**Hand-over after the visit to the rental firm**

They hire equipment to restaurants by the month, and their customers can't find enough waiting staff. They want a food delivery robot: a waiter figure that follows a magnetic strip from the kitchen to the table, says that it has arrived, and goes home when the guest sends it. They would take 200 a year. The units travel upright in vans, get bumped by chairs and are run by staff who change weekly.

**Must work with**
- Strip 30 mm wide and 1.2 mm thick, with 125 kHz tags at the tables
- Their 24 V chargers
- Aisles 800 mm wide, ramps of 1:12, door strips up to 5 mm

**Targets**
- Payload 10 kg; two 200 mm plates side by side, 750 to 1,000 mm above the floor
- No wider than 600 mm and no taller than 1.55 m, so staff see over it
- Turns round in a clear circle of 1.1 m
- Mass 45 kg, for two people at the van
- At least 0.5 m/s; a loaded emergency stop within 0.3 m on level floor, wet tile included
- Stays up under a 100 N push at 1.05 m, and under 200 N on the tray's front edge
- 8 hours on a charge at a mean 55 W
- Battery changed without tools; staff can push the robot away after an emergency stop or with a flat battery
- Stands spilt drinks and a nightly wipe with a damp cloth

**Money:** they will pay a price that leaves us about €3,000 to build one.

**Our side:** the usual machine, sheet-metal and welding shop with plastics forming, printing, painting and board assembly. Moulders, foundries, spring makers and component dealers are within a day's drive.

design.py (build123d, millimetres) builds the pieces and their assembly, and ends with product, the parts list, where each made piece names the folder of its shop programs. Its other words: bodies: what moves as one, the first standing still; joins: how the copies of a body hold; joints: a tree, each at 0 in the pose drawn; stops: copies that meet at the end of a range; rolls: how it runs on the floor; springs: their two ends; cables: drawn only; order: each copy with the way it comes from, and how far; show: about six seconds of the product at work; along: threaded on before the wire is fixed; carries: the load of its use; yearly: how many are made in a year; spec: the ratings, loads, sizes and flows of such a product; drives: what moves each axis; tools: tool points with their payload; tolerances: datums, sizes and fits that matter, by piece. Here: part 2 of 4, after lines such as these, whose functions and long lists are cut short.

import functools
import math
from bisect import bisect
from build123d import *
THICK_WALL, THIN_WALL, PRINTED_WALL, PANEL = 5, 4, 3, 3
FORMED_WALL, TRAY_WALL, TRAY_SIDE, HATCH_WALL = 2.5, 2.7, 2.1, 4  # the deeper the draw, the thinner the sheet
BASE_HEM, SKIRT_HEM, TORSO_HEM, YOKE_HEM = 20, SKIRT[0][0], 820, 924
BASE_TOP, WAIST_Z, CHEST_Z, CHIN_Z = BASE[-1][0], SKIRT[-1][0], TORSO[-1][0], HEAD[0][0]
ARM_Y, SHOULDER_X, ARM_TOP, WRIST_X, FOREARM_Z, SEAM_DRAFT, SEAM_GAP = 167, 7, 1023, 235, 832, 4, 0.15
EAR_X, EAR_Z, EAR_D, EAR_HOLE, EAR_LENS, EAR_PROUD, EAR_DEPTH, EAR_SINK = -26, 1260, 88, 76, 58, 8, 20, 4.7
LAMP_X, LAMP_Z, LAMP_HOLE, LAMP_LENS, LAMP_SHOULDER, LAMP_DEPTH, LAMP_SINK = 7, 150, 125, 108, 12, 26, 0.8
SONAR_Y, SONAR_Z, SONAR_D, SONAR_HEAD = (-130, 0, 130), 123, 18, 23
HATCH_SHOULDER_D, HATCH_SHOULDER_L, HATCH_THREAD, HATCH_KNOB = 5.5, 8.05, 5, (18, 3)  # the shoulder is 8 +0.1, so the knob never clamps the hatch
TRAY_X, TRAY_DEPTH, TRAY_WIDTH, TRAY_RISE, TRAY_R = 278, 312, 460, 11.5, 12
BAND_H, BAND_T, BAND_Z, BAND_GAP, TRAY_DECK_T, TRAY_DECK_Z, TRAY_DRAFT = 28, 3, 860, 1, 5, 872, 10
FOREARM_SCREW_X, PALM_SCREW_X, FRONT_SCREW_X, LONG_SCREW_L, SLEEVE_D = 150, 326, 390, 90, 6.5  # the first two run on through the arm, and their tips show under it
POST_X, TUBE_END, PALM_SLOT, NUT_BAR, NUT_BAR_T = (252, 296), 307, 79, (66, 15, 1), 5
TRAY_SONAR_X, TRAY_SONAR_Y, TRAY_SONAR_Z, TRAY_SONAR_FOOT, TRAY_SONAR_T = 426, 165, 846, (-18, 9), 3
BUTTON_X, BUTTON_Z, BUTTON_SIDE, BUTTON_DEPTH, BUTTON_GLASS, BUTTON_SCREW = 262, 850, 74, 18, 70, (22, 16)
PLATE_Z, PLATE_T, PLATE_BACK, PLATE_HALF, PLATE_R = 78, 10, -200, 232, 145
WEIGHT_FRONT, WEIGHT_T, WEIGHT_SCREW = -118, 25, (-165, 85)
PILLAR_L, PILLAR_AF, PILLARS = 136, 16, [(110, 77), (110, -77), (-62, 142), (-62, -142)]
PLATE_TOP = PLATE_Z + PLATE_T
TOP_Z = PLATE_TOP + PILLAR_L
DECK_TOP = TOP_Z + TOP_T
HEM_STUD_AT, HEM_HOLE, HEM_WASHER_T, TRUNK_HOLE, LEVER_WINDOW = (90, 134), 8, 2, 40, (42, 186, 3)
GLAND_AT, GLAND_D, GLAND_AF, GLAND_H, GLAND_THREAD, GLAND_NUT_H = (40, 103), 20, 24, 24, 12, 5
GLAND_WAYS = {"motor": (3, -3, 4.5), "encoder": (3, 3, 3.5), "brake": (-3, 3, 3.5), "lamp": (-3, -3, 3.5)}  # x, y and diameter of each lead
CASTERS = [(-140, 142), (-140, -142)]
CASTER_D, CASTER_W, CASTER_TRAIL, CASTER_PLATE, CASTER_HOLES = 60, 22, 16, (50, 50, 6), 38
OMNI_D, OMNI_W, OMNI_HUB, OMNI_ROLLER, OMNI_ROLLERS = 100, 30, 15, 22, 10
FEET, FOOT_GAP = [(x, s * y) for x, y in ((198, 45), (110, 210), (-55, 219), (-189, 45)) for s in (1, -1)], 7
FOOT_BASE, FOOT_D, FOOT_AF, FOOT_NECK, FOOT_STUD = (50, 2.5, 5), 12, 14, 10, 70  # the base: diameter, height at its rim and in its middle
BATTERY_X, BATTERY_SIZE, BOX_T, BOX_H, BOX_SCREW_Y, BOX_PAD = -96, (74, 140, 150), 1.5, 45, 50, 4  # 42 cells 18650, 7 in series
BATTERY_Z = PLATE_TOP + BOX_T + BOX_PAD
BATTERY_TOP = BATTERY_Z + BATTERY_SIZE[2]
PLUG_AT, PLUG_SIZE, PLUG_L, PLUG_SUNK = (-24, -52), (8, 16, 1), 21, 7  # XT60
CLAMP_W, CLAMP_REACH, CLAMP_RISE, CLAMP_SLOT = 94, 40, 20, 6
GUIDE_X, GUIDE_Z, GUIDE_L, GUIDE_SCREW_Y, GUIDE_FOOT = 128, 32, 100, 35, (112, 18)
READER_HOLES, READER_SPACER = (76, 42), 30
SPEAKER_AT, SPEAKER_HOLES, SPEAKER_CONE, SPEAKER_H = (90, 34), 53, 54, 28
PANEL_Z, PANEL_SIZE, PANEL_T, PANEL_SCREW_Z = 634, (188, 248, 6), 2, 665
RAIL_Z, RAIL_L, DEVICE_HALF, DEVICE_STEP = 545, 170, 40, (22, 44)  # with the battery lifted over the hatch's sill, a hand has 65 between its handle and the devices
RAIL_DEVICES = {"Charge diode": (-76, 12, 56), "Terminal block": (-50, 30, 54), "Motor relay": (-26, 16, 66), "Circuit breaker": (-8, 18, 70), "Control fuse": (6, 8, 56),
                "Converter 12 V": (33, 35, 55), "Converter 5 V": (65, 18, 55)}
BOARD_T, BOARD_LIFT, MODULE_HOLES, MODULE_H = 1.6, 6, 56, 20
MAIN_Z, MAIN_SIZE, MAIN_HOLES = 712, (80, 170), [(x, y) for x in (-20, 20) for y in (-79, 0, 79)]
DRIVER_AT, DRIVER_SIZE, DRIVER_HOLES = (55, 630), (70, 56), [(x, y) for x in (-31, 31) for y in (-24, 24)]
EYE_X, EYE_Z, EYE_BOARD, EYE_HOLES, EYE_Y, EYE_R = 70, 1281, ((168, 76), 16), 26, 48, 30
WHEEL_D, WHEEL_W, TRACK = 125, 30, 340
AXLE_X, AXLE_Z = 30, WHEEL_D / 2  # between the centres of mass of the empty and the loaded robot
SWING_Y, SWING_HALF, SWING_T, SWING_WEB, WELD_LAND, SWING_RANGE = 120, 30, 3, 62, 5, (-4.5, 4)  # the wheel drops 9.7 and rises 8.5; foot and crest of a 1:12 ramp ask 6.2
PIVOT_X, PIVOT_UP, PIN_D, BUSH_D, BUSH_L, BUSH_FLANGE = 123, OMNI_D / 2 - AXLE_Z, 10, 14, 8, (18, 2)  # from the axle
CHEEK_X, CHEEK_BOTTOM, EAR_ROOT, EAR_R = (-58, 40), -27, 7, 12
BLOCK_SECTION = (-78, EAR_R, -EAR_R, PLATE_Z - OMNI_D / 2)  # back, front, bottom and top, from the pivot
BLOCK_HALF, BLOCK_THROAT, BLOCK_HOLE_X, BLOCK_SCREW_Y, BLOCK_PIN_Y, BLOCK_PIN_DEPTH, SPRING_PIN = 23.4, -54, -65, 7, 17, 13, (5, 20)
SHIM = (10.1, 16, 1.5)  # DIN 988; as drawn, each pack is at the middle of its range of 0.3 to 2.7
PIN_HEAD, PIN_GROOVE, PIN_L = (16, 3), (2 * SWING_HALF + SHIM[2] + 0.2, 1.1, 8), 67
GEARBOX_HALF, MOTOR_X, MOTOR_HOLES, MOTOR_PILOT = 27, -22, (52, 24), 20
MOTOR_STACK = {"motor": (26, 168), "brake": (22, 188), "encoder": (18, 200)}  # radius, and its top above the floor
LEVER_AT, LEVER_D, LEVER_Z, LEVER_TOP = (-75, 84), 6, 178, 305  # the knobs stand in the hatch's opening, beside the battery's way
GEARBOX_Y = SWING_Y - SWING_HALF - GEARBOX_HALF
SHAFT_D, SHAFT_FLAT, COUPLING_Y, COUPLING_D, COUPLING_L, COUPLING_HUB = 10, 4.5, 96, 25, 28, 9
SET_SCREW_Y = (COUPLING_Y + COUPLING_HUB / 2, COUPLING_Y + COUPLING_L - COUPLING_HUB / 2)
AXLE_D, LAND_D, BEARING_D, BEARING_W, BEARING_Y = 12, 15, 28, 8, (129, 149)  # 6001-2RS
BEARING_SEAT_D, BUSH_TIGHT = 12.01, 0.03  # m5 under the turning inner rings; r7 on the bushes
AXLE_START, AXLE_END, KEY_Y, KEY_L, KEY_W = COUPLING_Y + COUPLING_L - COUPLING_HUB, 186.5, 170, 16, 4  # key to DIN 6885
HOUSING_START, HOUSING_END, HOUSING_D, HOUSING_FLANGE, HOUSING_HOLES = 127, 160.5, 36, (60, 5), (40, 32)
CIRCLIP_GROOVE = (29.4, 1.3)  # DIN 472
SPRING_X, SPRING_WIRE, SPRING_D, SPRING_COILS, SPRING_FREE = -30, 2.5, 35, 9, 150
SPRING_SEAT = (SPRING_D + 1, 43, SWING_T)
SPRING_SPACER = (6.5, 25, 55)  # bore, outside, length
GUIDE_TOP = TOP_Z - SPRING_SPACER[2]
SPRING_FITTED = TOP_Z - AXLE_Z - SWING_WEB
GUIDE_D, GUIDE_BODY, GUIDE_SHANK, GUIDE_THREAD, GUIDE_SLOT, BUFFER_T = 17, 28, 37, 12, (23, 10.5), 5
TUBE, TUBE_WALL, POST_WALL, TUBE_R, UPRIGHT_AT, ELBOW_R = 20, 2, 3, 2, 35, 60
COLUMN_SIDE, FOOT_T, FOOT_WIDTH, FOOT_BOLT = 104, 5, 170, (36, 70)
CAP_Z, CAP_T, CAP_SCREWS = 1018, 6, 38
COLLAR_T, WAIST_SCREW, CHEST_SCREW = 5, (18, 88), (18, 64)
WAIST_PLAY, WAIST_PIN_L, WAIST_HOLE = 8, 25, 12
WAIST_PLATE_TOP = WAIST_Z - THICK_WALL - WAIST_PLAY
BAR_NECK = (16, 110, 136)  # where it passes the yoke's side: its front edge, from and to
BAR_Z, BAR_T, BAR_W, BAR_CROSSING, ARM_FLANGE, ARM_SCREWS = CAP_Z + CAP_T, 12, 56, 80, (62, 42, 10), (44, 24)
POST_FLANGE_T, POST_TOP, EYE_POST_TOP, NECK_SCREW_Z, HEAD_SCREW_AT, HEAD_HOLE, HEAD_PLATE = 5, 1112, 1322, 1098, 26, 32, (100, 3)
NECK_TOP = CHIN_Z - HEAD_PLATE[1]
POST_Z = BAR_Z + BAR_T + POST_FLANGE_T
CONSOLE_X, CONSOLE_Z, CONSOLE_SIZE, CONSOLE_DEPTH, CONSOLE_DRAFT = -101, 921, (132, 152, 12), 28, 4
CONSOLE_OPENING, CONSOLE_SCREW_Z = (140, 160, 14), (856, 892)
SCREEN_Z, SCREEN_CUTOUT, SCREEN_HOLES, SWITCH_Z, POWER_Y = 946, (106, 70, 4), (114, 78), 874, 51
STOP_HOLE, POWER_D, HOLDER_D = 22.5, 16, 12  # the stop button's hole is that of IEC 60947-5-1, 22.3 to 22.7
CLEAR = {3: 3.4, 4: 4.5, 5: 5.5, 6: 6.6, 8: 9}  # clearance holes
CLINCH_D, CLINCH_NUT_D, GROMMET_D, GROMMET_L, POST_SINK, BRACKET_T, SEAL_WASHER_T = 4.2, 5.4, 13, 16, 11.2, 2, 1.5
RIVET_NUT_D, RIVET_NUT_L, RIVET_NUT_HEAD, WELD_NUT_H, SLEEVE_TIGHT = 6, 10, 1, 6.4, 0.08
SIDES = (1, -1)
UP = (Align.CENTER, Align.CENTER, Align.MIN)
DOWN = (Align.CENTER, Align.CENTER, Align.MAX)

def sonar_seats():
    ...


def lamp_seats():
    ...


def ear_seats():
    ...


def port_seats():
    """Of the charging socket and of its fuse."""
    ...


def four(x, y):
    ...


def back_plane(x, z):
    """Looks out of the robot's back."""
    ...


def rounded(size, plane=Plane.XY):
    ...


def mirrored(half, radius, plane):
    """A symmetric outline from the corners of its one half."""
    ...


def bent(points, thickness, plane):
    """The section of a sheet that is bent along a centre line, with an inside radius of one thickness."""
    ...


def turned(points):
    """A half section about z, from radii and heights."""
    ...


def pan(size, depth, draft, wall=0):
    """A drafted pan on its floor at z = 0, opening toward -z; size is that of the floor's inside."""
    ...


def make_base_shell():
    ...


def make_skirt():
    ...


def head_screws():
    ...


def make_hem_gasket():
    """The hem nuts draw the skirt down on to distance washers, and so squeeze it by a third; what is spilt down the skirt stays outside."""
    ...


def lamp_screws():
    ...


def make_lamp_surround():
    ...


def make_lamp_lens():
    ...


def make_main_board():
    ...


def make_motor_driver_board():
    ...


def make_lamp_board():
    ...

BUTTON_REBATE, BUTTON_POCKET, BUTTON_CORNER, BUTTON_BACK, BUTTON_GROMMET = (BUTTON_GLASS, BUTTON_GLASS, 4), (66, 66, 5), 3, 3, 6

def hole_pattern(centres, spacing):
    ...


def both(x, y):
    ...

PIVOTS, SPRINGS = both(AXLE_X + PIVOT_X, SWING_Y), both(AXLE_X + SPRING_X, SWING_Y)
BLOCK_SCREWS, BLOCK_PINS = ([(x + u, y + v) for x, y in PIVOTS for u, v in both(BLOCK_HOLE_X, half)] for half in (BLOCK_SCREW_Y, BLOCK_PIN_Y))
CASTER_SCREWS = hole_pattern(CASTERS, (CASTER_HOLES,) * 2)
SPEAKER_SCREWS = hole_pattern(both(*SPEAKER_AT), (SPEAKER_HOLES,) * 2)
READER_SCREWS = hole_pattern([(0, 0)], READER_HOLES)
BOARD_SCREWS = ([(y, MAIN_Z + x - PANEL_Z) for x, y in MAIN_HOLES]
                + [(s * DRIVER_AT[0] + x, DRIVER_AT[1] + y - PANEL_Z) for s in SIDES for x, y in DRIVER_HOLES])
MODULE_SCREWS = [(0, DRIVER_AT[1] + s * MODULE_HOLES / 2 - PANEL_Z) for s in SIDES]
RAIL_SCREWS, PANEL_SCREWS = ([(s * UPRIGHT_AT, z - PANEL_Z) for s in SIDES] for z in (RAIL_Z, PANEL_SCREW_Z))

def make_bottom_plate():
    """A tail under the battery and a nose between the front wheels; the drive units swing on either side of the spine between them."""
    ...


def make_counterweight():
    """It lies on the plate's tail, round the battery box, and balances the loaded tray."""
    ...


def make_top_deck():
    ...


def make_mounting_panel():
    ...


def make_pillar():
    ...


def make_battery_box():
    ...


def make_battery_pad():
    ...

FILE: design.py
def make_battery_clamp():
    """An angle on the rear uprights; its slots let it be pressed down on the battery. The origin lies in the corner of its two outer faces."""
    middle = BOX_T / 2
    with BuildPart() as part:
        extrude(bent([(-CLAMP_REACH, middle), (-middle, middle), (-middle, CLAMP_RISE + 13)], BOX_T, Plane.XZ), CLAMP_W / 2, both=True)
        fillet(part.edges().filter_by(Axis.X).group_by(Axis.Z)[-1] + part.edges().filter_by(Axis.Z).group_by(Axis.X)[0], 5)
        with BuildSketch(Plane.YZ):
            with Locations(*[(s * UPRIGHT_AT, CLAMP_RISE) for s in SIDES]):
                SlotCenterToCenter(CLAMP_SLOT, CLEAR[4], rotation=90)
        extrude(amount=-BOX_T, mode=Mode.SUBTRACT)
    return part.part


def make_guide_bracket():
    """Its slots set the guide sensor 15 to 30 above the strip. The origin lies in the corner of its two outer faces."""
    drop = PLATE_Z - GUIDE_Z
    with BuildPart() as part:
        extrude(bent([(-24, -1), (-1, -1), (-1, -drop - 13)], BRACKET_T, Plane.XZ), GUIDE_SCREW_Y + 10, both=True)
        with Locations(*both(GUIDE_FOOT[0] - GUIDE_X, GUIDE_FOOT[1])):
            Cylinder(CLEAR[4] / 2, 10, mode=Mode.SUBTRACT)
        with BuildSketch(Plane.YZ):
            with Locations(*[(s * GUIDE_SCREW_Y, 1.5 - drop) for s in SIDES]):
                SlotCenterToCenter(15, CLEAR[4], rotation=90)
        extrude(amount=-3, mode=Mode.SUBTRACT)
    return part.part


# ================================================================ a drive unit
def motor_screws():
    return four(MOTOR_HOLES[0] / 2, MOTOR_HOLES[1] / 2)


def cheek(plane, *holes):
    """About the wheel's axis; its ear reaches under the bottom plate. holes: places and diameter."""
    (back, front), top, tip = CHEEK_X, SWING_WEB + WELD_LAND, PIVOT_X + EAR_R
    with BuildSketch(plane) as sketch:
        Polygon((back, top), (back, 20), (-32, CHEEK_BOTTOM), (tip, CHEEK_BOTTOM), (tip, PIVOT_UP + EAR_R), (front, EAR_ROOT), (front, top), align=None)
        fillet([v for v in sketch.vertices() if v.Y < SWING_WEB], 10)
        for places, d in (*holes, ([(PIVOT_X, PIVOT_UP)], PIN_D)):
            with Locations(*places):
                Circle(d / 2, mode=Mode.SUBTRACT)
    return sketch.sketch


def make_motor_cheek():
    """It carries the gearmotor, and is welded to the swing arm on a mandrel through both middle holes."""
    with BuildPart() as part:
        extrude(cheek(Plane.XY, ([(0, 0)], MOTOR_PILOT + 0.2), (motor_screws(), CLEAR[4])), SWING_T)
    return part.part


@functools.cache
def make_left_swing_arm():
    """Web and outer cheek, which carries the bearing housing; with the motor cheek they make a channel, open below."""
    side, web = SWING_HALF - SWING_T / 2, SWING_WEB - SWING_T / 2
    holes = ([(0, 0)], HOUSING_D + 0.2), (motor_screws(), 8.5), ([(x, z) for z, x in housing_screws()], CLINCH_NUT_D)
    with BuildPart() as part:
        extrude(bent([(SWING_T - SWING_HALF, web), (side, web), (side, -40)], SWING_T, Plane.YZ), 120, both=True)
        extrude(cheek(Plane.XZ, *holes), SWING_HALF, both=True, mode=Mode.INTERSECT)
        with BuildSketch(Plane.XY.offset(SWING_WEB)):  # the spring guide passes here
            with Locations((SPRING_X, 0)):
                SlotOverall(*GUIDE_SLOT)
        extrude(amount=-SWING_T, mode=Mode.SUBTRACT)
    return part.part


def make_right_swing_arm():
    with BuildPart() as part:
        add(mirror(make_left_swing_arm(), Plane.XZ, mode=Mode.PRIVATE))
    return part.part


def make_spring_seat():
    """Tacked on the swing arm's web from outside, it keeps the spring's foot in place."""
    with BuildPart() as part:
        with BuildSketch():
            Circle(SPRING_SEAT[1] / 2)
            Circle(SPRING_SEAT[0] / 2, mode=Mode.SUBTRACT)
        extrude(amount=SPRING_SEAT[2])
    return part.part


def make_pivot_block():
    """A fork under the bottom plate: the front wheel runs between its legs, and the swing arm's ears lie outside them."""
    back, front, bottom, top = BLOCK_SECTION
    with BuildPart() as part:
        with Locations((back, 0, bottom)):
            Box(front - back, 2 * BLOCK_HALF, top - bottom, align=(Align.MIN, Align.CENTER, Align.MIN))
        Cylinder(BUSH_D / 2, 2 * BLOCK_HALF, rotation=(90, 0, 0), mode=Mode.SUBTRACT)
        chamfer(part.edges().filter_by(GeomType.CIRCLE), 0.5)
        with Locations((BLOCK_THROAT, 0, bottom)):
            Box(front - BLOCK_THROAT, 2 * (BLOCK_HALF - BUSH_L), top - bottom, align=(Align.MIN, Align.CENTER, Align.MIN), mode=Mode.SUBTRACT)
        for half, d, depth in ((BLOCK_SCREW_Y, CLEAR[6], top - bottom), (BLOCK_PIN_Y, SPRING_PIN[0], BLOCK_PIN_DEPTH)):
            with Locations(*[(x, y, top) for x, y in both(BLOCK_HOLE_X, half)]):
                Cylinder(d / 2, depth, align=DOWN, mode=Mode.SUBTRACT)
    return part.part


def pin_section():
    r, (head_d, head_h), (start, width, groove_d) = PIN_D / 2 - 0.02, PIN_HEAD, PIN_GROOVE
    return [(r - 0.8, -PIN_L), (r, 0.8 - PIN_L), (r, -start - width), (groove_d / 2, -start - width), (groove_d / 2, -start), (r, -start), (r, 0), (head_d / 2, 0), (head_d / 2, head_h)]


def make_pivot_pin():
    with BuildPart() as part:
        revolve(turned([(0, -PIN_L), *pin_section(), (0, PIN_HEAD[1])]), Axis.Z)
    return part.part


def axle_sections():
    """From each end up to the land between the bearings; z counts from the robot's middle."""
    r, seat_r, land, (inner, outer) = AXLE_D / 2, BEARING_SEAT_D / 2, LAND_D / 2, BEARING_Y
    return ([(SHAFT_D / 2 - 0.5, AXLE_START), (SHAFT_D / 2 - 0.01, AXLE_START + 0.5), (SHAFT_D / 2 - 0.01, HOUSING_START), (r - 0.5, HOUSING_START), (seat_r, HOUSING_START + 0.5),
             (seat_r, inner + BEARING_W), (land, inner + BEARING_W)],
            [(r - 0.5, AXLE_END), (r - 0.015, AXLE_END - 0.5), (r - 0.015, outer + BEARING_W + 0.5), (seat_r, outer + BEARING_W), (seat_r, outer), (land, outer)])


AXLE_FLAT_END, AXLE_THREAD, KEY_DEPTH = 124, 13, 2.5


def make_axle():
    inner, outer = axle_sections()
    with BuildPart() as part:
        revolve(turned([(0, AXLE_START), *inner, *outer[::-1], (0, AXLE_END)]), Axis.Z)
        with Locations((SHAFT_FLAT, 0, AXLE_FLAT_END)):
            Box(5, 20, 20, align=(Align.MIN, Align.CENTER, Align.MAX), mode=Mode.SUBTRACT)
        with BuildSketch(Plane.YZ.offset(AXLE_D / 2 - KEY_DEPTH)):
            with Locations((0, KEY_Y)):
                SlotOverall(KEY_L, KEY_W, rotation=90)
        extrude(amount=5, mode=Mode.SUBTRACT)
        with Locations((0, 0, AXLE_END)):
            Cylinder(2.5, AXLE_THREAD, align=DOWN, mode=Mode.SUBTRACT)
    return part.part


def housing_sections():
    """The spigot, the outer end and the bore; z counts from the robot's middle."""
    r, flange, cheek, bore = HOUSING_D / 2, HOUSING_FLANGE[0] / 2, SWING_Y + SWING_HALF, BEARING_D / 2
    return ([(r - 1, HOUSING_START), (r, HOUSING_START + 1), (r, cheek), (flange, cheek)],
            [(r - 1.5, HOUSING_END), (r - 1, HOUSING_END - 0.5), (r - 1, cheek + HOUSING_FLANGE[1]), (flange, cheek + HOUSING_FLANGE[1])],
            [(bore + 0.5, HOUSING_END), (bore, HOUSING_END - 0.5), (bore, BEARING_Y[0]), (bore - 2, BEARING_Y[0]), (bore - 2, HOUSING_START)])


def housing_screws():
    return four(HOUSING_HOLES[0] / 2, HOUSING_HOLES[1] / 2)


def make_bearing_housing():
    spigot, end, bore = housing_sections()
    with BuildPart() as part:
        revolve(turned(spigot + end[::-1] + bore), Axis.Z)
        with Locations((0, 0, BEARING_Y[1] + BEARING_W)):
            Cylinder(CIRCLIP_GROOVE[0] / 2, CIRCLIP_GROOVE[1], align=UP, mode=Mode.SUBTRACT)
        with Locations(*[(x, y, SWING_Y + SWING_HALF) for x, y in housing_screws()]):
            Cylinder(CLEAR[4] / 2, 12, mode=Mode.SUBTRACT)
    return part.part


def make_spring():
    with BuildPart() as part:
        Cylinder(SPRING_D / 2, SPRING_FITTED, align=UP)
        Cylinder(SPRING_D / 2 - SPRING_WIRE, SPRING_FITTED, align=UP, mode=Mode.SUBTRACT)
    return part.part


GUIDE_NUT_Z, GUIDE_RELIEF, GUIDE_TAP, GUIDE_TOMMY = -GUIDE_BODY - GUIDE_SHANK, (4.6, 1.6), 12, (4, -22)


def guide_section():
    tip, r = GUIDE_NUT_Z - GUIDE_THREAD, GUIDE_D / 2
    return [(2.3, tip), (3, tip + 0.7), (3, GUIDE_NUT_Z), (3.7, GUIDE_NUT_Z), (4, GUIDE_NUT_Z + 0.3), (4, -GUIDE_BODY), (r - 0.5, -GUIDE_BODY), (r, 0.5 - GUIDE_BODY), (r, 0)]


def make_spring_guide():
    """Hangs inside the spring, on the spacer that centres the spring's top under the deck, and carries both buffers."""
    with BuildPart() as part:
        revolve(turned([(0, GUIDE_NUT_Z - GUIDE_THREAD), *guide_section(), (0, 0)]), Axis.Z)
        with BuildSketch(Plane.XY.offset(GUIDE_NUT_Z)):
            Circle(3.5)
            Circle(GUIDE_RELIEF[0] / 2, mode=Mode.SUBTRACT)
        extrude(amount=-GUIDE_RELIEF[1], mode=Mode.SUBTRACT)
        Cylinder(3, GUIDE_TAP, align=DOWN, mode=Mode.SUBTRACT)
        with Locations((0, 0, GUIDE_TOMMY[1])):  # for a tommy bar
            Cylinder(GUIDE_TOMMY[0] / 2, 2 * GUIDE_D, rotation=(0, 90, 0), mode=Mode.SUBTRACT)
    return part.part


# ================================================================ column, shoulders and arm tubes
UPRIGHT_Z = DECK_TOP + FOOT_T
UPRIGHT_L, POST_L, EYE_POST_L = CAP_Z - UPRIGHT_Z, POST_TOP - POST_Z, EYE_POST_TOP - CHIN_Z
RIVET_NUT_Z = (BATTERY_TOP + CLAMP_RISE, RAIL_Z, PANEL_SCREW_Z, *CONSOLE_SCREW_Z)
# Holes: side (1 the front wall), height, diameter. The uprights' take rivet nuts; the posts' are tapped.
UPRIGHT_HOLES = [(-1, z - UPRIGHT_Z, RIVET_NUT_D) for z in RIVET_NUT_Z]
POST_HOLES, EYE_POST_HOLES = [(-1, NECK_SCREW_Z - POST_Z, 3)], [(1, EYE_Z + s * EYE_HOLES - CHIN_Z, 3) for s in SIDES]
COLUMN_BACK = -UPRIGHT_AT - TUBE / 2 - RIVET_NUT_HEAD


def tube_section(wall=TUBE_WALL):
    with BuildSketch(Plane.XY) as sketch:
        RectangleRounded(TUBE, TUBE, TUBE_R)
        Rectangle(TUBE - 2 * wall, TUBE - 2 * wall, mode=Mode.SUBTRACT)
    return sketch.sketch


def drilled_tube(length, holes=(), wall=TUBE_WALL):
    with BuildPart() as part:
        extrude(tube_section(wall), length)
        for side, z, d in holes:
            with Locations((side * TUBE / 2, 0, z)):
                Cylinder(d / 2, 3 * wall, rotation=(0, 90, 0), mode=Mode.SUBTRACT)
    return part.part


def make_front_upright():
    return drilled_tube(UPRIGHT_L)


def make_rear_upright():
    return drilled_tube(UPRIGHT_L, UPRIGHT_HOLES)


def make_neck_post():
    return drilled_tube(POST_L, POST_HOLES, POST_WALL)


def make_eye_post():
    return drilled_tube(EYE_POST_L, EYE_POST_HOLES, POST_WALL)


def plate(size, thickness, *holes):
    """holes: places and diameter."""
    with BuildPart() as part:
        with BuildSketch():
            RectangleRounded(*size)
            for places, d in holes:
                with Locations(*places):
                    Circle(d / 2, mode=Mode.SUBTRACT)
        extrude(amount=thickness)
    return part.part


def make_column_foot():
    return plate((COLUMN_SIDE, FOOT_WIDTH, 8), FOOT_T, ([(0, 0)], TRUNK_HOLE), (four(*FOOT_BOLT), CLEAR[8]), (four(UPRIGHT_AT, UPRIGHT_AT), 7))


def make_column_cap():
    return plate((COLUMN_SIDE, COLUMN_SIDE, 8), CAP_T, ([(0, 0)], GROMMET_D), (four(CAP_SCREWS / 2, CAP_SCREWS / 2), 6))


def make_post_flange():
    return plate((56, 56, 6), POST_FLANGE_T, ([(0, 0)], GROMMET_D), (four(CAP_SCREWS / 2, CAP_SCREWS / 2), CLEAR[6]))


def make_head_plate():
    """It lies between neck and head and carries the eye post, so that the head lifts off with its boards."""
    with BuildPart() as part:
        with BuildSketch():
            Circle(HEAD_PLATE[0] / 2)
            Circle(GROMMET_D / 2, mode=Mode.SUBTRACT)
            with Locations(*head_screws()):
                Circle(CLEAR[4] / 2, mode=Mode.SUBTRACT)
        extrude(amount=HEAD_PLATE[1])
    return part.part


def arm_screws():
    return four(ARM_SCREWS[0] / 2, ARM_SCREWS[1] / 2)


def make_arm_flange():
    return plate(ARM_FLANGE, CAP_T, ([(0, 0)], GROMMET_D), (arm_screws(), 6))


def collar(screw):
    """A plate that slides over the four uprights and carries a shell."""
    half, (x, y) = COLUMN_SIDE / 2, screw
    with BuildPart() as part:
        with BuildSketch() as sketch:
            add(mirrored([(x + 8, y + 8), (half, half), (half, -half), (x + 8, -y - 8)], 6, Plane.XY))
            with Locations(*four(UPRIGHT_AT, UPRIGHT_AT)):
                RectangleRounded(TUBE + 0.3, TUBE + 0.3, 1.5, mode=Mode.SUBTRACT)
            Circle(TRUNK_HOLE / 2, mode=Mode.SUBTRACT)
            with Locations(*four(x, y)):
                Circle(2.5, mode=Mode.SUBTRACT)
        extrude(amount=COLLAR_T)
    return part.part


def make_waist_plate():
    return collar(WAIST_SCREW)


def make_chest_plate():
    return collar(CHEST_SCREW)


def make_shoulder_bar():
    front, start, end = SHOULDER_X + ARM_FLANGE[0] / 2, ARM_Y - ARM_FLANGE[1] / 2, ARM_Y + ARM_FLANGE[1] / 2
    neck, inner, outer = BAR_NECK
    half = [(BAR_W / 2, inner - 10), (neck, inner), (neck, outer), (front, start + 3), (front, end - 1), (-BAR_W / 2, end - 1)]
    with BuildPart() as part:
        with BuildSketch():
            Polygon(*((x, -y) for x, y in half[::-1]), *half, align=None)
            fillet(vertices(), 8)
            Circle(8, mode=Mode.SUBTRACT)
            with Locations(*four(CAP_SCREWS / 2, CAP_SCREWS / 2), *hole_pattern(both(SHOULDER_X, ARM_Y), ARM_SCREWS)):
                Circle(CLEAR[6] / 2, mode=Mode.SUBTRACT)
            with Locations(*both(SHOULDER_X, BAR_CROSSING), *both(SHOULDER_X, ARM_Y - 6)):  # the arms' cables cross over the bar
                SlotOverall(28, 16, rotation=90, mode=Mode.SUBTRACT)
        extrude(amount=BAR_T)
    return part.part


ARM_DROP, ARM_REACH = CAP_Z - FOREARM_Z, TUBE_END - SHOULDER_X


def make_arm_tube():
    """Starts at the shoulder."""
    with BuildPart() as part:
        with BuildLine(Plane.XZ) as centre:
            FilletPolyline((0, 0), (0, -ARM_DROP), (ARM_REACH, -ARM_DROP), radius=ELBOW_R)
        sweep(tube_section(), centre.wire())
        with Locations(*[(x - SHOULDER_X, 0, TUBE / 2 - ARM_DROP) for x in POST_X]):
            Cylinder(CLEAR[5] / 2, 3 * TUBE_WALL, mode=Mode.SUBTRACT)
        with Locations((FOREARM_SCREW_X - SHOULDER_X, 0, -ARM_DROP)):  # for the sleeve that keeps the cables off the tray screw
            Cylinder(SLEEVE_D / 2, 2 * TUBE, mode=Mode.SUBTRACT)
    return part.part


NUT_BAR_X = TUBE_END - NUT_BAR[0] / 2


def make_nut_bar():
    """Welded into the arm tube's mouth, it takes the tray posts' threads."""
    return plate(NUT_BAR, NUT_BAR_T, ([(x - NUT_BAR_X, 0) for x in POST_X], 5))


CONSOLE_FLOOR = tuple(size - 2 * FORMED_WALL for size in CONSOLE_SIZE[:2]) + (CONSOLE_SIZE[2] - FORMED_WALL,)


def console_screws():
    return [(s * UPRIGHT_AT, z - CONSOLE_Z) for s in SIDES for z in CONSOLE_SCREW_Z]


def screen_screws():
    return hole_pattern([(0, SCREEN_Z - CONSOLE_Z)], SCREEN_HOLES)


def screen_cutout():
    return rounded(SCREEN_CUTOUT, Plane((0, SCREEN_Z - CONSOLE_Z, 0)))


def console_holes():
    return (console_screws(), CLEAR[4]), (screen_screws(), CLEAR[3]), ([(0, SWITCH_Z - CONSOLE_Z)], STOP_HOLE), ([(s * POWER_Y, SWITCH_Z - CONSOLE_Z) for s in SIDES], POWER_D + 0.25)


def make_console():
    """The panel in the robot's back, with screen, stop button, power button and brake release button."""
    with BuildPart() as part:
        add(pan(CONSOLE_FLOOR, CONSOLE_DEPTH + 4, CONSOLE_DRAFT, FORMED_WALL))
        split(bisect_by=Plane.XY.offset(-CONSOLE_DEPTH))
        add(pan(CONSOLE_FLOOR, CONSOLE_DEPTH + 4, CONSOLE_DRAFT), mode=Mode.SUBTRACT)
        extrude(screen_cutout(), FORMED_WALL, mode=Mode.SUBTRACT)
        for places, d in console_holes():
            with Locations(*places):
                Cylinder(d / 2, 2 * FORMED_WALL, mode=Mode.SUBTRACT)
    return part.part


# ================================================================ bought parts, modelled simply
CAP_HEAD, BUTTON_HEAD = {3: 5.5, 4: 7, 5: 8.5, 6: 10, 8: 13}, {4: (7.6, 2.2), 5: (9.5, 2.75), 6: (10.5, 3.3)}
KEY_AF = {3: 2.5, 4: 3, 5: 4, 6: 5, 8: 6}


def revolved(points, socket=0):
    """A round part from its half section; socket: the key size of a hexagon in its top."""
    with BuildPart() as part:
        revolve(turned(points), Axis.Z)
        if socket:
            with BuildSketch(Plane.XY.offset(max(z for r, z in points))):
                RegularPolygon(socket / 2, 6, major_radius=False)
            extrude(amount=-socket / 2, mode=Mode.SUBTRACT)
    return part.part


@functools.cache
def cap_screw(d, length):
    return revolved([(0, -length), (d / 2, -length), (d / 2, 0), (CAP_HEAD[d] / 2, 0), (CAP_HEAD[d] / 2, d), (0, d)], KEY_AF[d])


@functools.cache
def button_screw(d, length):
    head, high = BUTTON_HEAD[d]
    return revolved([(0, -length), (d / 2, -length), (d / 2, 0), (head / 2, 0), (head / 2, 0.2 * high), (0.4 * head, 0.65 * high), (0.22 * head, high), (0, high)], 0.6 * d)


def pan_screw(d, length):
    return revolved([(0, -length), (d / 2, -length), (d / 2, 0), (d, 0), (d, 0.5 * d), (0.6 * d, 0.75 * d), (0, 0.75 * d)], 0.75 * d)


def countersunk_screw(d, length):
    return revolved([(0, -length), (d / 2, -length), (d / 2, -0.62 * d), (1.12 * d, 0), (0, 0)], 0.6 * d)


def thumb_screw(d, length):
    return revolved([(0, -length), (d / 2, -length), (d / 2, 0), (d, 0), (d, 5.5), (2 * d, 6), (2 * d, 9.5), (0, 9.5)])


def make_hatch_screw():
    (knob, high), r, shoulder = HATCH_KNOB, HATCH_SHOULDER_D / 2, HATCH_SHOULDER_L
    return revolved([(0, -shoulder - HATCH_THREAD), (2, -shoulder - HATCH_THREAD), (2, -shoulder), (r, -shoulder), (r, 0), (knob / 2, 0), (knob / 2, high - 0.5), (knob / 2 - 0.5, high), (0, high)])


def rod(d, length, socket=0):
    return revolved([(0, -length), (d / 2, -length), (d / 2, 0), (0, 0)], socket)


@functools.cache
def bush(bore, outside, high, start=0):
    return revolved([(bore / 2, start), (outside / 2, start), (outside / 2, start + high), (bore / 2, start + high)])


@functools.cache
def nut(d, flats, high):
    with BuildPart() as part:
        with BuildSketch():
            RegularPolygon(flats / 2, 6, major_radius=False)
            Circle(d / 2, mode=Mode.SUBTRACT)
        extrude(amount=high)
    return part.part


STANDOFF_STUD, STANDOFF_THREAD = {3: 6, 4: 8, 5: 8}, 8


@functools.cache
def standoff(d, length):
    with BuildPart() as part:
        with BuildSketch():
            RegularPolygon((d + 3) / 2, 6, major_radius=False)
        extrude(amount=length)
        Cylinder(d / 2, STANDOFF_STUD[d], align=DOWN)
        with Locations((0, 0, length)):
            Cylinder(d / 2, STANDOFF_THREAD, align=DOWN, mode=Mode.SUBTRACT)
    return part.part


def grommet(d, length):
    r, tight = d / 2, (d + SLEEVE_TIGHT) / 2
    return revolved([(r - 1, -length), (tight, -length), (tight, 0), (r + 1.2, 0), (r + 1.2, 1), (r - 1, 1)])


def make_rivet_nut():
    """The origin lies in the face of its head."""
    r = (RIVET_NUT_D + SLEEVE_TIGHT) / 2
    return revolved([(2, -RIVET_NUT_L), (r, -RIVET_NUT_L), (r, -RIVET_NUT_HEAD), (4.5, -RIVET_NUT_HEAD), (4.5, 0), (2.3, 0), (2.3, -4), (2, -4)])


def make_clinch_nut():
    return revolved([(2, -0.9), (CLINCH_NUT_D / 2, -0.9), (CLINCH_NUT_D / 2, 0), (3.95, 0), (3.95, 2), (2, 2)])


def make_tube_bush():
    tight = TUBE - 2 * POST_WALL + SLEEVE_TIGHT
    with BuildPart() as part:
        extrude(rounded((TUBE, TUBE, TUBE_R)), 2)
        extrude(rounded((tight, tight, 1)), -10)
        Cylinder(4, 30, mode=Mode.SUBTRACT)
    return part.part


def open_ring(bore, outside, high, gap):
    with BuildPart() as part:
        add(bush(bore, outside, high))
        Box(outside, gap, 2 * high, align=(Align.MIN, Align.CENTER, Align.CENTER), mode=Mode.SUBTRACT)
    return part.part


@functools.cache
def panel_part(d, length, *head):
    """What sits in a round panel hole: a threaded barrel, and a head from diameters and heights."""
    return revolved([(0, -length), (d / 2, -length), (d / 2, 0), *((size / 2, z) for size, z in head), (0, head[-1][1])])


def make_gearmotor():
    """Bevel and spur gearhead with a pilot and four tapped holes in each face; motor, brake and encoder stand upright."""
    with BuildPart() as part:
        with BuildSketch(Plane.XZ):
            with Locations((-8, 1.5)):
                RectangleRounded(82, 63, 8)
        extrude(amount=GEARBOX_HALF, both=True)
        Cylinder(MOTOR_PILOT / 2, 2 * GEARBOX_HALF + 5, rotation=(90, 0, 0))
        with Locations((MOTOR_X, 0, 30)):
            for r, top in MOTOR_STACK.values():
                Cylinder(r, top - AXLE_Z - 30, align=UP)
        Cylinder(SHAFT_D / 2 + 0.02, 2 * GEARBOX_HALF + 5, rotation=(90, 0, 0), mode=Mode.SUBTRACT)
        with Locations(*[(x, s * (GEARBOX_HALF - 5), z) for x, z in motor_screws() for s in SIDES]):
            Cylinder(2, 10, rotation=(90, 0, 0), mode=Mode.SUBTRACT)
    return part.part


LEVER_WAY = Vector(LEVER_AT) - Vector(AXLE_X + MOTOR_X, GEARBOX_Y)


def make_brake_lever():
    """The brake's hand release; the origin lies on the motor's axis."""
    reach, rise = LEVER_WAY.length, LEVER_TOP - LEVER_Z
    with BuildPart() as part:
        with BuildLine(Plane.XZ) as centre:
            FilletPolyline((MOTOR_STACK["brake"][0], 0), (reach, 0), (reach, rise - 5), radius=10)
        with BuildSketch(Plane.YZ.offset(MOTOR_STACK["brake"][0])):
            Circle(LEVER_D / 2)
        sweep(path=centre.wire())
        with Locations((reach, 0, rise)):
            Cylinder(LEVER_D, 16, align=DOWN)
    return part.part


def make_gearmotor_shaft():
    end = COUPLING_Y + COUPLING_HUB
    with BuildPart() as part:
        with Locations((0, 0, end)):
            Cylinder(SHAFT_D / 2, end - GEARBOX_Y + GEARBOX_HALF, align=DOWN)
        with Locations((SHAFT_FLAT, 0, end)):
            Box(5, 20, 11, align=(Align.MIN, Align.CENTER, Align.MAX), mode=Mode.SUBTRACT)
    return part.part


def make_coupling():
    with BuildPart() as part:
        add(bush(SHAFT_D + 0.02, COUPLING_D, COUPLING_L, COUPLING_Y))
        with Locations((0, 0, COUPLING_Y + COUPLING_L / 2)):  # the sliding disc
            Cylinder(SHAFT_D, COUPLING_L - 2 * COUPLING_HUB - 2)
        with Locations(*[(9, 0, y) for y in SET_SCREW_Y]):
            Cylinder(2, 10, rotation=(0, 90, 0), mode=Mode.SUBTRACT)
    return part.part


HUB_START, HUB_END = BEARING_Y[1] + BEARING_W, AXLE_END + 0.5

def make_drive_wheel():
    r, a, b, y = WHEEL_D / 2, (TRACK - WHEEL_W) / 2, (TRACK + WHEEL_W) / 2, TRACK / 2
    with BuildPart() as part:
        revolve(turned([(AXLE_D / 2, HUB_START), (8.5, HUB_START), (8.5, HUB_START + 5), (14, HUB_START + 5), (14, y - 4), (r - 16, y - 4), (r - 14, a), (r, a), (r, b),
                        (r - 14, b), (r - 16, y + 4), (14, y + 4), (14, HUB_END), (AXLE_D / 2, HUB_END)]), Axis.Z)
        fillet([e for e in part.edges().filter_by(GeomType.CIRCLE) if e.radius > r - 1], 4)
        with Locations((0, 0, y)):
            Box(7.8, KEY_W + 0.03, 2 * WHEEL_W, align=(Align.MIN, Align.CENTER, Align.CENTER), mode=Mode.SUBTRACT)
    return part.part


def make_key():
    with BuildPart() as part:
        with BuildSketch(Plane.YZ.offset(AXLE_D / 2 - KEY_DEPTH)):
            SlotOverall(KEY_L, KEY_W, rotation=90)
        extrude(amount=KEY_W)
    return part.part


def make_caster_plate():
    with BuildPart() as part:
        add(Pos(Z=PLATE_Z - 2) * plate(CASTER_PLATE, 2, (four(CASTER_HOLES / 2, CASTER_HOLES / 2), CLEAR[6])))
        revolve(turned([(0, PLATE_Z - 13), (7, PLATE_Z - 13), (7, PLATE_Z - 10.1), (4, PLATE_Z - 10.1), (4, PLATE_Z - 6), (20, PLATE_Z - 6), (20, PLATE_Z - 2), (0, PLATE_Z - 2)]), Axis.Z)
    return part.part


def make_caster_fork():
    r, top = CASTER_D / 2, PLATE_Z - 6.05
    with BuildPart() as part:
        with BuildSketch(Plane.XZ):
            Polygon((-CASTER_TRAIL - 7, r - 6), (-CASTER_TRAIL + 6, r - 6), (12, top - 4), (12, top), (-14, top), (-CASTER_TRAIL - 7, r + 6), align=None)
        extrude(amount=CASTER_W / 2 + 2.2, both=True)
        with Locations((0, 0, top - 3.95)):
            Box(60, CASTER_W + 0.4, 60, align=DOWN, mode=Mode.SUBTRACT)
            Cylinder(20, 3.95, align=UP)
            Cylinder(4.05, 10, mode=Mode.SUBTRACT)
        with Locations((-CASTER_TRAIL, 0, r)):
            Cylinder(3, CASTER_W + 4.4, rotation=(90, 0, 0))
    return part.part


def small_wheel(bore, outside, wide, start):
    with BuildPart() as part:
        add(bush(bore, outside, wide, start))
        fillet([e for e in part.edges().filter_by(GeomType.CIRCLE) if e.radius > bore], 4)
    return part.part


def make_omni_wheel():
    """Its rollers let it slide sideways when the robot turns."""
    # they are drawn fast on the hub
    centre, r, step = (OMNI_D - OMNI_ROLLER) / 2, OMNI_ROLLER / 2, 360 / OMNI_ROLLERS
    with BuildPart() as part:
        Cylinder(OMNI_HUB, OMNI_W - 1)
        Cylinder(centre - r + 1, OMNI_ROLLER)
        for k in range(OMNI_ROLLERS):
            with BuildSketch(Plane.XZ.rotated((0, 0, 90 + (k - 0.43) * step))):
                with Locations((centre, 0)):
                    Circle(r)
            revolve(axis=Axis.Z, revolution_arc=0.86 * step)
        Cylinder(OMNI_HUB / 2 + 0.05, OMNI_W, mode=Mode.SUBTRACT)
    return part.part


def make_anti_tip_foot():
    d, rim, middle = FOOT_BASE
    with BuildPart() as part:
        revolve(turned([(0, 0), (d / 2 - 1, 0), (d / 2, 1), (d / 2, rim), (FOOT_D, middle), (0, middle)]), Axis.Z)
        with BuildSketch():
            RegularPolygon(FOOT_AF / 2, 6, major_radius=False)
        extrude(amount=FOOT_NECK)
        Cylinder(FOOT_D / 2, FOOT_NECK + FOOT_STUD, align=UP)
    return part.part


def make_cable_gland():
    """Its rubber insert is slit, so that the plugs pass, and grips each lead in a hole of its own."""
    with BuildPart() as part:
        with BuildSketch():
            RegularPolygon(GLAND_AF / 2, 6, major_radius=False)
        extrude(amount=GLAND_H - 6)
        with Locations((0, 0, -GLAND_THREAD)):
            Cylinder(GLAND_D / 2, GLAND_THREAD + GLAND_H, align=UP)
        for x, y, d in GLAND_WAYS.values():
            with Locations((x, y)):
                Cylinder(d / 2, 2 * GLAND_H, mode=Mode.SUBTRACT)
    return part.part


def make_battery():
    """In its lid: the handle, the cap of the main fuse and the socket."""
    high = BATTERY_SIZE[2]
    with BuildPart() as part:
        extrude(rounded((*BATTERY_SIZE[:2], 5)), high)
        extrude(bent([(-48, high - 1), (-48, high + 27), (48, high + 27), (48, high - 1)], 4, Plane.YZ.offset(-4)), 8, both=True)
        extrude(rounded((10, 24, 2), Plane((PLUG_AT[0], -PLUG_AT[1], high))), 5)
        extrude(rounded(PLUG_SIZE, Plane((*PLUG_AT, high))), -PLUG_SUNK, mode=Mode.SUBTRACT)
    return part.part


def make_guide_sensor():
    with BuildPart() as part:
        Box(20, GUIDE_L, 20, align=(Align.MIN, Align.CENTER, Align.CENTER))
        with Locations(*both(4, GUIDE_SCREW_Y)):
            Cylinder(2, 8, rotation=(0, 90, 0), mode=Mode.SUBTRACT)
    return part.part


def make_speaker():
    with BuildPart() as part:
        add(plate((66, 66, 7), 2, (four(SPEAKER_HOLES / 2, SPEAKER_HOLES / 2), CLEAR[4]), ([(0, 0)], SPEAKER_CONE)))
        revolve(turned([(0, 12), (9, 13), (27, 2), (29, 2), (18, 16), (22, 16), (22, SPEAKER_H), (0, SPEAKER_H)]), Axis.Z)
    return part.part


def make_module():
    """A potted case with two ears."""
    with BuildPart() as part:
        add(plate((MODULE_HOLES + 9, 16, 4), 3, ([(s * MODULE_HOLES / 2, 0) for s in SIDES], CLEAR[4])))
        extrude(rounded((46, 36, 2)), MODULE_H)
    return part.part


def make_rail():
    """Top-hat rail 35 x 7.5 to EN 60715."""
    with BuildPart() as part:
        with BuildSketch(Plane.YZ):
            Polygon((13.5, 0), (13.5, 6.5), (17.5, 6.5), (17.5, 7.5), (12.5, 7.5), (12.5, 1), (-12.5, 1), (-12.5, 7.5), (-17.5, 7.5), (-17.5, 6.5), (-13.5, 6.5), (-13.5, 0), align=None)
        extrude(amount=RAIL_L / 2, both=True)
        with Locations(*[(s * UPRIGHT_AT, 0) for s in SIDES]):
            Cylinder(CLEAR[4] / 2, 4, mode=Mode.SUBTRACT)
    return part.part


def rail_device(width, depth):
    with BuildPart() as part:
        with BuildSketch(Plane.YZ):
            half = [(17.5, 7.5), (17.5, 6.5), (17, 6.5), (17, 4), (DEVICE_HALF, 4), (DEVICE_HALF, DEVICE_STEP[1]), DEVICE_STEP, (DEVICE_STEP[0], depth)]
            Polygon(*half, *((-u, v) for u, v in half[::-1]), align=None)
        extrude(amount=width / 2, both=True)
    return part.part


def make_screen():
    with BuildPart() as part:
        extrude(rounded((124, 88, 5)), 6)
        extrude(rounded((108, 66, 1), Plane.XY.offset(6)), -1, mode=Mode.SUBTRACT)
        extrude(rounded((SCREEN_CUTOUT[0] - 1, SCREEN_CUTOUT[1] - 1, 4)), -SCREEN_L)
        with Locations(*four(SCREEN_HOLES[0] / 2, SCREEN_HOLES[1] / 2)):
            Cylinder(1.5, 4.5, align=UP, mode=Mode.SUBTRACT)
    return part.part


def make_touch_panel():
    with BuildPart() as part:
        extrude(rounded((BUTTON_GLASS - 0.4, BUTTON_GLASS - 0.4, BUTTON_REBATE[2])), PANEL)
        extrude(rounded((50, 24, 2)), -6)
    return part.part


# ================================================================ places
def on_axle(side, y=0):
    """z points outward along the wheel's axis, x down."""
    return Plane((AXLE_X, side * y, AXLE_Z), x_dir=(0, 0, -1), z_dir=(0, side, 0)).location


def on_pivot(side, y):
    return Plane((AXLE_X + PIVOT_X, side * y, AXLE_Z + PIVOT_UP), x_dir=(1, 0, 0), z_dir=(0, side, 0)).location


def flat(places, z, flip=False):
    return [Pos(x, y, z) * Rot(X=180 * flip) for x, y in places]


def on(place, spots, z=0, flip=False):
    return [place * spot for spot in flat(spots, z, flip)]


def forward(x, y, z):
    return Plane((x, y, z), x_dir=(0, 1, 0), z_dir=(1, 0, 0)).location


PANEL_FACE = COLUMN_BACK - PANEL_T
AT_CONSOLE, AT_PANEL, AT_RAIL = (back_plane(x, z).location for x, z in ((CONSOLE_X, CONSOLE_Z), (PANEL_FACE, PANEL_Z), (PANEL_FACE, RAIL_Z)))
AT_BUTTON = Plane((BUTTON_X, -TRAY_WIDTH / 2, BUTTON_Z), x_dir=(1, 0, 0), z_dir=(0, -1, 0)).location
AT_TRAY, AT_EYES = Pos(TRAY_X, 0, 0), forward(EYE_X, 0, EYE_Z)
SWITCH_AT = [(y, SWITCH_Z - CONSOLE_Z) for y in (0, POWER_Y, -POWER_Y)]
TRAY_FLOOR_Z = TRAY_DECK_Z + TRAY_DECK_T + TRAY_WALL
HEM_SPACER_L, PLUG_Z = BASE_TOP - THICK_WALL - DECK_TOP, BATTERY_TOP - PLUG_SUNK
# On a curved shell a head sinks, and a ring nut's corners meet the hollow side early.
HEAD_SINK, NUT_SAG, PORT_SAG = (0.2, 0, 0.2), (0.5, 0.4, 0.5), (0.55, 0.35)
SONAR_L, SOCKET_L, HOLDER_L, STOP_L, POWER_L, SCREEN_L, READER_T = 26, 18, 30, 38, 30, 22, 11

if __name__ == "__main__":
    sonars, lamps, ears, ports = ([plane.location for plane in planes] for planes in (sonar_seats(), lamp_seats(), ear_seats(), port_seats()))
    tray_sonars = [forward(TRAY_SONAR_X, s * TRAY_SONAR_Y, TRAY_SONAR_Z) for s in SIDES]
    lamp_backs = [place * Pos(Z=-depth - BOARD_T) for places, depth in ((lamps, LAMP_DEPTH), (ears, EAR_DEPTH)) for place in places]
    hem_studs = four(*HEM_STUD_AT)
    shims = [SWING_Y + t * (SWING_HALF - SWING_T - SHIM[2] / 2) - SHIM[2] / 2 for t in SIDES] + [SWING_Y - SWING_HALF - SHIM[2]]
    column_leads = flat([(0, 0)], CAP_Z, True) + flat(both(SHOULDER_X, ARM_Y), BAR_Z)
    sonar = panel_part(SONAR_D, SONAR_L, (SONAR_HEAD, 0), (SONAR_HEAD, 1.5), (SONAR_HEAD - 5, 3.5))
    push_button = panel_part(POWER_D, POWER_L, (19, 0), (18, 2), (13, 2), (13, 3))
    bush_r, (flange_d, flange_t) = (BUSH_D + BUSH_TIGHT) / 2, BUSH_FLANGE
    pivot_bush = revolved([(PIN_D / 2, -BUSH_L), (bush_r, -BUSH_L), (bush_r, 0), (flange_d / 2, 0), (flange_d / 2, flange_t), (PIN_D / 2, flange_t)])

    def each(piece, places):
        return [place * piece for place in places]

    def on_rail(name):
        y, width, depth = RAIL_DEVICES[name]
        return AT_RAIL * Pos(X=-y) * rail_device(width, depth)

    assembly = Compound(children=[
        Pos(Z=PLATE_Z) * make_bottom_plate(),  # Bottom plate-1
        Pos(Z=TOP_Z) * make_top_deck(),  # Top deck-1
        *each(make_pillar(), flat(PILLARS, PLATE_TOP)),  # Pillar
        *each(cap_screw(8, 20), flat(PILLARS, DECK_TOP)),  # Pillar screw
        *each(cap_screw(8, 20), flat(PILLARS, PLATE_Z, True)),  # Plate screw
        *each(make_caster_plate(), flat(CASTERS, 0)),  # Caster plate
        *each(make_caster_fork(), flat(CASTERS, 0)),  # Caster fork
        *each(small_wheel(6.1, CASTER_D, CASTER_W, -CASTER_W / 2), [Location((x - CASTER_TRAIL, y, CASTER_D / 2), (90, 0, 0)) for x, y in CASTERS]),  # Caster wheel
        *each(button_screw(6, 10), flat(CASTER_SCREWS, PLATE_Z - 2, True)),  # Caster screw
        *each(make_anti_tip_foot(), flat(FEET, FOOT_GAP)),  # Anti-tip foot
        *each(nut(FOOT_D, 18, 6), flat(FEET, PLATE_Z, True)),  # Lock nut
        Pos(Z=PLATE_TOP) * make_counterweight(),  # Counterweight-1
        *each(cap_screw(8, 35), flat(both(*WEIGHT_SCREW), PLATE_TOP + WEIGHT_T)),  # Counterweight screw

        Pos(AXLE_X, SWING_Y, AXLE_Z) * make_left_swing_arm(),  # Left swing arm-1
        Pos(AXLE_X, -SWING_Y, AXLE_Z) * make_right_swing_arm(),  # Right swing arm-1
        *each(make_motor_cheek(), [Location((x, y + SWING_T / 2, AXLE_Z), (90, 0, 0)) for x, y in both(AXLE_X, SWING_Y - SWING_HALF + SWING_T / 2)]),  # Motor cheek
        *each(make_pivot_block(), flat(PIVOTS, AXLE_Z + PIVOT_UP)),  # Pivot block
        *each(cap_screw(6, 50), flat(BLOCK_SCREWS, AXLE_Z + PIVOT_UP + BLOCK_SECTION[2], True)),  # Block screw
        *each(bush(3, SPRING_PIN[0] + SLEEVE_TIGHT, SPRING_PIN[1]), flat(BLOCK_PINS, PLATE_Z - SPRING_PIN[1] / 2)),  # Spring pin
        *each(pivot_bush, [on_pivot(t, t * s * SWING_Y + BLOCK_HALF) for s in SIDES for t in SIDES]),  # Pivot bush
        *each(make_pivot_pin(), [on_pivot(s, SWING_Y + SWING_HALF) for s in SIDES]),  # Pivot pin
        *each(open_ring(8, 16, 1, 6.5), [on_pivot(s, SWING_Y + SWING_HALF - PIN_GROOVE[0] - 1.05) for s in SIDES]),  # Pivot clip
        *each(bush(*SHIM), [on_pivot(s, y) for s in SIDES for y in shims]),  # Pivot shim
        *each(bush(PIN_D, OMNI_HUB, OMNI_W + 0.4, -OMNI_W / 2 - 0.2), [on_pivot(s, SWING_Y) for s in SIDES]),  # Omni wheel sleeve
        *each(make_omni_wheel(), [on_pivot(s, SWING_Y) for s in SIDES]),  # Omni wheel
        *each(make_gearmotor(), flat(both(AXLE_X, GEARBOX_Y), AXLE_Z)),  # Gearmotor
        *each(make_brake_lever(), [Plane((AXLE_X + MOTOR_X, s * GEARBOX_Y, LEVER_Z), x_dir=(LEVER_WAY.X, s * LEVER_WAY.Y, 0)).location for s in SIDES]),  # Brake lever
        *each(make_gearmotor_shaft(), map(on_axle, SIDES)),  # Gearmotor shaft
        *each(cap_screw(4, 10), [p for s in SIDES for p in on(on_axle(s, SWING_Y - SWING_HALF + SWING_T), [(z, x) for x, z in motor_screws()])]),  # Motor screw
        *each(make_coupling(), map(on_axle, SIDES)),  # Coupling
        *each(rod(4, 8, 2), [Location((AXLE_X, s * y, AXLE_Z - SHAFT_FLAT - 8), (180, 0, 0)) for s in SIDES for y in SET_SCREW_Y]),  # Set screw
        *each(make_bearing_housing(), map(on_axle, SIDES)),  # Bearing housing
        *each(cap_screw(4, 12), [p for s in SIDES for p in on(on_axle(s, SWING_Y + SWING_HALF + HOUSING_FLANGE[1]), housing_screws())]),  # Housing screw
        *each(make_clinch_nut(), [p for s in SIDES for p in on(on_axle(s, SWING_Y + SWING_HALF - SWING_T), housing_screws(), 0, True)]),  # Housing nut
        *each(bush(17.7, BEARING_D, BEARING_W), [on_axle(s, y) for s in SIDES for y in BEARING_Y]),  # Bearing outer ring
        *each(bush(AXLE_D, 17.1, BEARING_W), [on_axle(s, y) for s in SIDES for y in BEARING_Y]),  # Bearing inner ring
        *each(open_ring(24.5, CIRCLIP_GROOVE[0], 1.2, 7), [on_axle(s, HUB_START + 0.05) for s in SIDES]),  # Circlip
        *each(make_axle(), map(on_axle, SIDES)),  # Axle
        *each(make_key(), [on_axle(s, KEY_Y) for s in SIDES]),  # Key
        *each(make_drive_wheel(), map(on_axle, SIDES)),  # Drive wheel
        *each(bush(5.3, 18, 2), [on_axle(s, HUB_END) for s in SIDES]),  # Wheel washer
        *each(cap_screw(5, 12), [on_axle(s, HUB_END + 2) for s in SIDES]),  # Wheel screw with thread lock
        *each(make_spring_seat(), flat(SPRINGS, AXLE_Z + SWING_WEB)),  # Spring seat
        *each(make_spring(), flat(SPRINGS, AXLE_Z + SWING_WEB)),  # Spring
        *each(bush(*SPRING_SPACER), flat(SPRINGS, GUIDE_TOP)),  # Spring spacer
        *each(make_spring_guide(), flat(SPRINGS, GUIDE_TOP)),  # Spring guide
        *each(cap_screw(6, 70), flat(SPRINGS, DECK_TOP)),  # Guide screw
        *each(bush(7.7, GUIDE_D, BUFFER_T), flat(SPRINGS, GUIDE_TOP - GUIDE_BODY - BUFFER_T) + flat(SPRINGS, GUIDE_TOP + GUIDE_NUT_Z)),  # Buffer
        *each(bush(6.4, 18, 1.6), flat(SPRINGS, GUIDE_TOP + GUIDE_NUT_Z, True)),  # Buffer washer
        *each(nut(6, 10, 7), flat(SPRINGS, GUIDE_TOP + GUIDE_NUT_Z - 1.6, True)),  # Buffer nut

        *each(grommet(GROMMET_D, GROMMET_L), flat([(0, 0)], PLATE_TOP) + flat([(0, 0)], BAR_Z + BAR_T, True) + flat([(0, 0)], NECK_TOP, True)),  # Plate grommet
        *each(grommet(GROMMET_D, 6), column_leads),  # Cable grommet
        *each(make_cable_gland(), flat(both(*GLAND_AT), DECK_TOP)),  # Cable gland
        *each(nut(GLAND_D, GLAND_AF + 2, GLAND_NUT_H), flat(both(*GLAND_AT), TOP_Z, True)),  # Gland nut
        Pos(GUIDE_X, 0, PLATE_Z) * make_guide_bracket(),  # Guide bracket-1
        Pos(GUIDE_X, 0, GUIDE_Z) * make_guide_sensor(),  # Guide sensor-1
        *each(cap_screw(4, 8), on(back_plane(GUIDE_X - 2, GUIDE_Z).location, [(s * GUIDE_SCREW_Y, 0) for s in SIDES]) + flat(both(*GUIDE_FOOT), PLATE_Z - 2, True)),  # Sensor screw
        Pos(Z=PLATE_Z - READER_SPACER - READER_T) * plate((88, 54, 5), READER_T, (READER_SCREWS, CLEAR[4])),  # Tag reader-1
        *each(bush(4.3, 8, READER_SPACER), flat(READER_SCREWS, PLATE_Z - READER_SPACER)),  # Reader spacer
        *each(cap_screw(4, 50), flat(READER_SCREWS, PLATE_Z - READER_SPACER - READER_T, True)),  # Reader screw
        *each(make_speaker(), flat(both(*SPEAKER_AT), DECK_TOP)),  # Speaker
        *each(cap_screw(4, 8), flat(SPEAKER_SCREWS, DECK_TOP + 2)),  # Speaker screw
        Pos(BATTERY_X, 0, PLATE_TOP) * make_battery_box(),  # Battery box-1
        *each(button_screw(4, 8), flat(both(BATTERY_X, BOX_SCREW_Y), PLATE_TOP + BOX_T)),  # Box screw
        Pos(BATTERY_X, 0, PLATE_TOP + BOX_T) * make_battery_pad(),  # Battery pad-1
        Pos(BATTERY_X, 0, BATTERY_Z) * make_battery(),  # Battery-1
        Pos(BATTERY_X + PLUG_AT[0], PLUG_AT[1], PLUG_Z) * plate(PLUG_SIZE, PLUG_L),  # Battery plug-1
        Pos(COLUMN_BACK, 0, BATTERY_TOP) * make_battery_clamp(),  # Battery clamp-1
        *each(thumb_screw(4, 12), on(back_plane(COLUMN_BACK, RIVET_NUT_Z[0]).location, [(s * UPRIGHT_AT, 0) for s in SIDES], BOX_T)),  # Thumb screw

        Pos(Z=DECK_TOP) * make_column_foot(),  # Column foot-1
        *each(make_front_upright(), flat(both(UPRIGHT_AT, UPRIGHT_AT), UPRIGHT_Z)),  # Front upright
        *each(make_rear_upright(), flat(both(-UPRIGHT_AT, UPRIGHT_AT), UPRIGHT_Z)),  # Rear upright
        Pos(Z=WAIST_PLATE_TOP - COLLAR_T) * make_waist_plate(),  # Waist plate-1
        *each(standoff(5, WAIST_PIN_L), flat(four(*WAIST_SCREW), WAIST_PLATE_TOP)),  # Waist pin
        Pos(Z=CHEST_Z - THIN_WALL - COLLAR_T) * make_chest_plate(),  # Chest plate-1
        Pos(Z=CAP_Z) * make_column_cap(),  # Column cap-1
        *each(cap_screw(8, 20), flat(four(*FOOT_BOLT), UPRIGHT_Z)),  # Foot bolt
        *each(plate((14, 14, 1), WELD_NUT_H, ([(0, 0)], 8)), flat(four(*FOOT_BOLT), TOP_Z, True)),  # Foot nut
        *each(make_rivet_nut(), [back_plane(COLUMN_BACK, z).location * Pos(X=-s * UPRIGHT_AT) for z in RIVET_NUT_Z for s in SIDES]),  # Rivet nut

        AT_PANEL * Pos(Z=-PANEL_T) * make_mounting_panel(),  # Mounting panel-1
        *each(button_screw(4, 12), on(AT_PANEL, PANEL_SCREWS) + on(AT_PANEL, RAIL_SCREWS, 1)),  # Panel screw
        *each(bush(3, CLINCH_D, PANEL_T + BOARD_LIFT), on(AT_PANEL, BOARD_SCREWS, -PANEL_T)),  # Board standoff
        AT_PANEL * Location((0, MAIN_Z - PANEL_Z, BOARD_LIFT), 90) * make_main_board(),  # Main board-1
        *each(make_motor_driver_board(), on(AT_PANEL, [(-s * DRIVER_AT[0], DRIVER_AT[1] - PANEL_Z) for s in SIDES], BOARD_LIFT)),  # Motor driver board
        *each(cap_screw(3, 6), on(AT_PANEL, BOARD_SCREWS, BOARD_LIFT + BOARD_T)),  # Board screw
        AT_PANEL * Location((0, DRIVER_AT[1] - PANEL_Z, 0), 90) * make_module(),  # Voice module-1
        *each(make_clinch_nut(), on(AT_PANEL, MODULE_SCREWS, -PANEL_T, True)),  # Module nut
        *each(cap_screw(4, 8), on(AT_PANEL, MODULE_SCREWS, 3)),  # Module screw
        AT_RAIL * make_rail(),  # Mounting rail-1
        on_rail("Charge diode"),  # Charge diode-1
        on_rail("Terminal block"),  # Terminal block-1
        on_rail("Motor relay"),  # Motor relay-1
        on_rail("Circuit breaker"),  # Circuit breaker-1
        on_rail("Control fuse"),  # Control fuse-1
        on_rail("Converter 12 V"),  # Converter 12 V-1
        on_rail("Converter 5 V"),  # Converter 5 V-1

        Location() * make_base_shell(),  # Base shell-1
        *each(button_screw(5, 40), flat(hem_studs, TOP_Z, True)),  # Hem screw
        *each(bush(5.3, 20, HEM_SPACER_L), flat(hem_studs, DECK_TOP)),  # Hem spacer
        *each(bush(5.5, 18, HEM_WASHER_T), flat(hem_studs, BASE_TOP) + flat(hem_studs, SKIRT_HEM + THICK_WALL)),  # Hem washer
        *each(nut(5, 8, 6), flat(hem_studs, SKIRT_HEM + THICK_WALL + HEM_WASHER_T)),  # Hem nut
        *each(sonar, [place * Pos(Z=-sink) for place, sink in zip(sonars, HEAD_SINK)] + tray_sonars),  # Ultrasonic sensor
        *each(nut(SONAR_D, 22, 4), [place * Pos(Z=-THICK_WALL - sag - 4) for place, sag in zip(sonars, NUT_SAG)] + [place * Pos(Z=-TRAY_SONAR_T - 4) for place in tray_sonars]),  # Sensor nut
        *each(make_lamp_surround(), lamps),  # Lamp surround
        *each(make_lamp_lens(), [place * Pos(Z=-PANEL - 1) for place in lamps]),  # Lamp lens
        *each(make_lamp_board(), lamp_backs[:2]),  # Lamp board
        *each(cap_screw(3, 8), [p for place in lamp_backs for p in on(place, lamp_screws(), 0, True)]),  # Lamp screw
        Pos(Z=BASE_TOP) * make_hem_gasket(),  # Hem gasket-1
        Location() * make_skirt(),  # Skirt-1
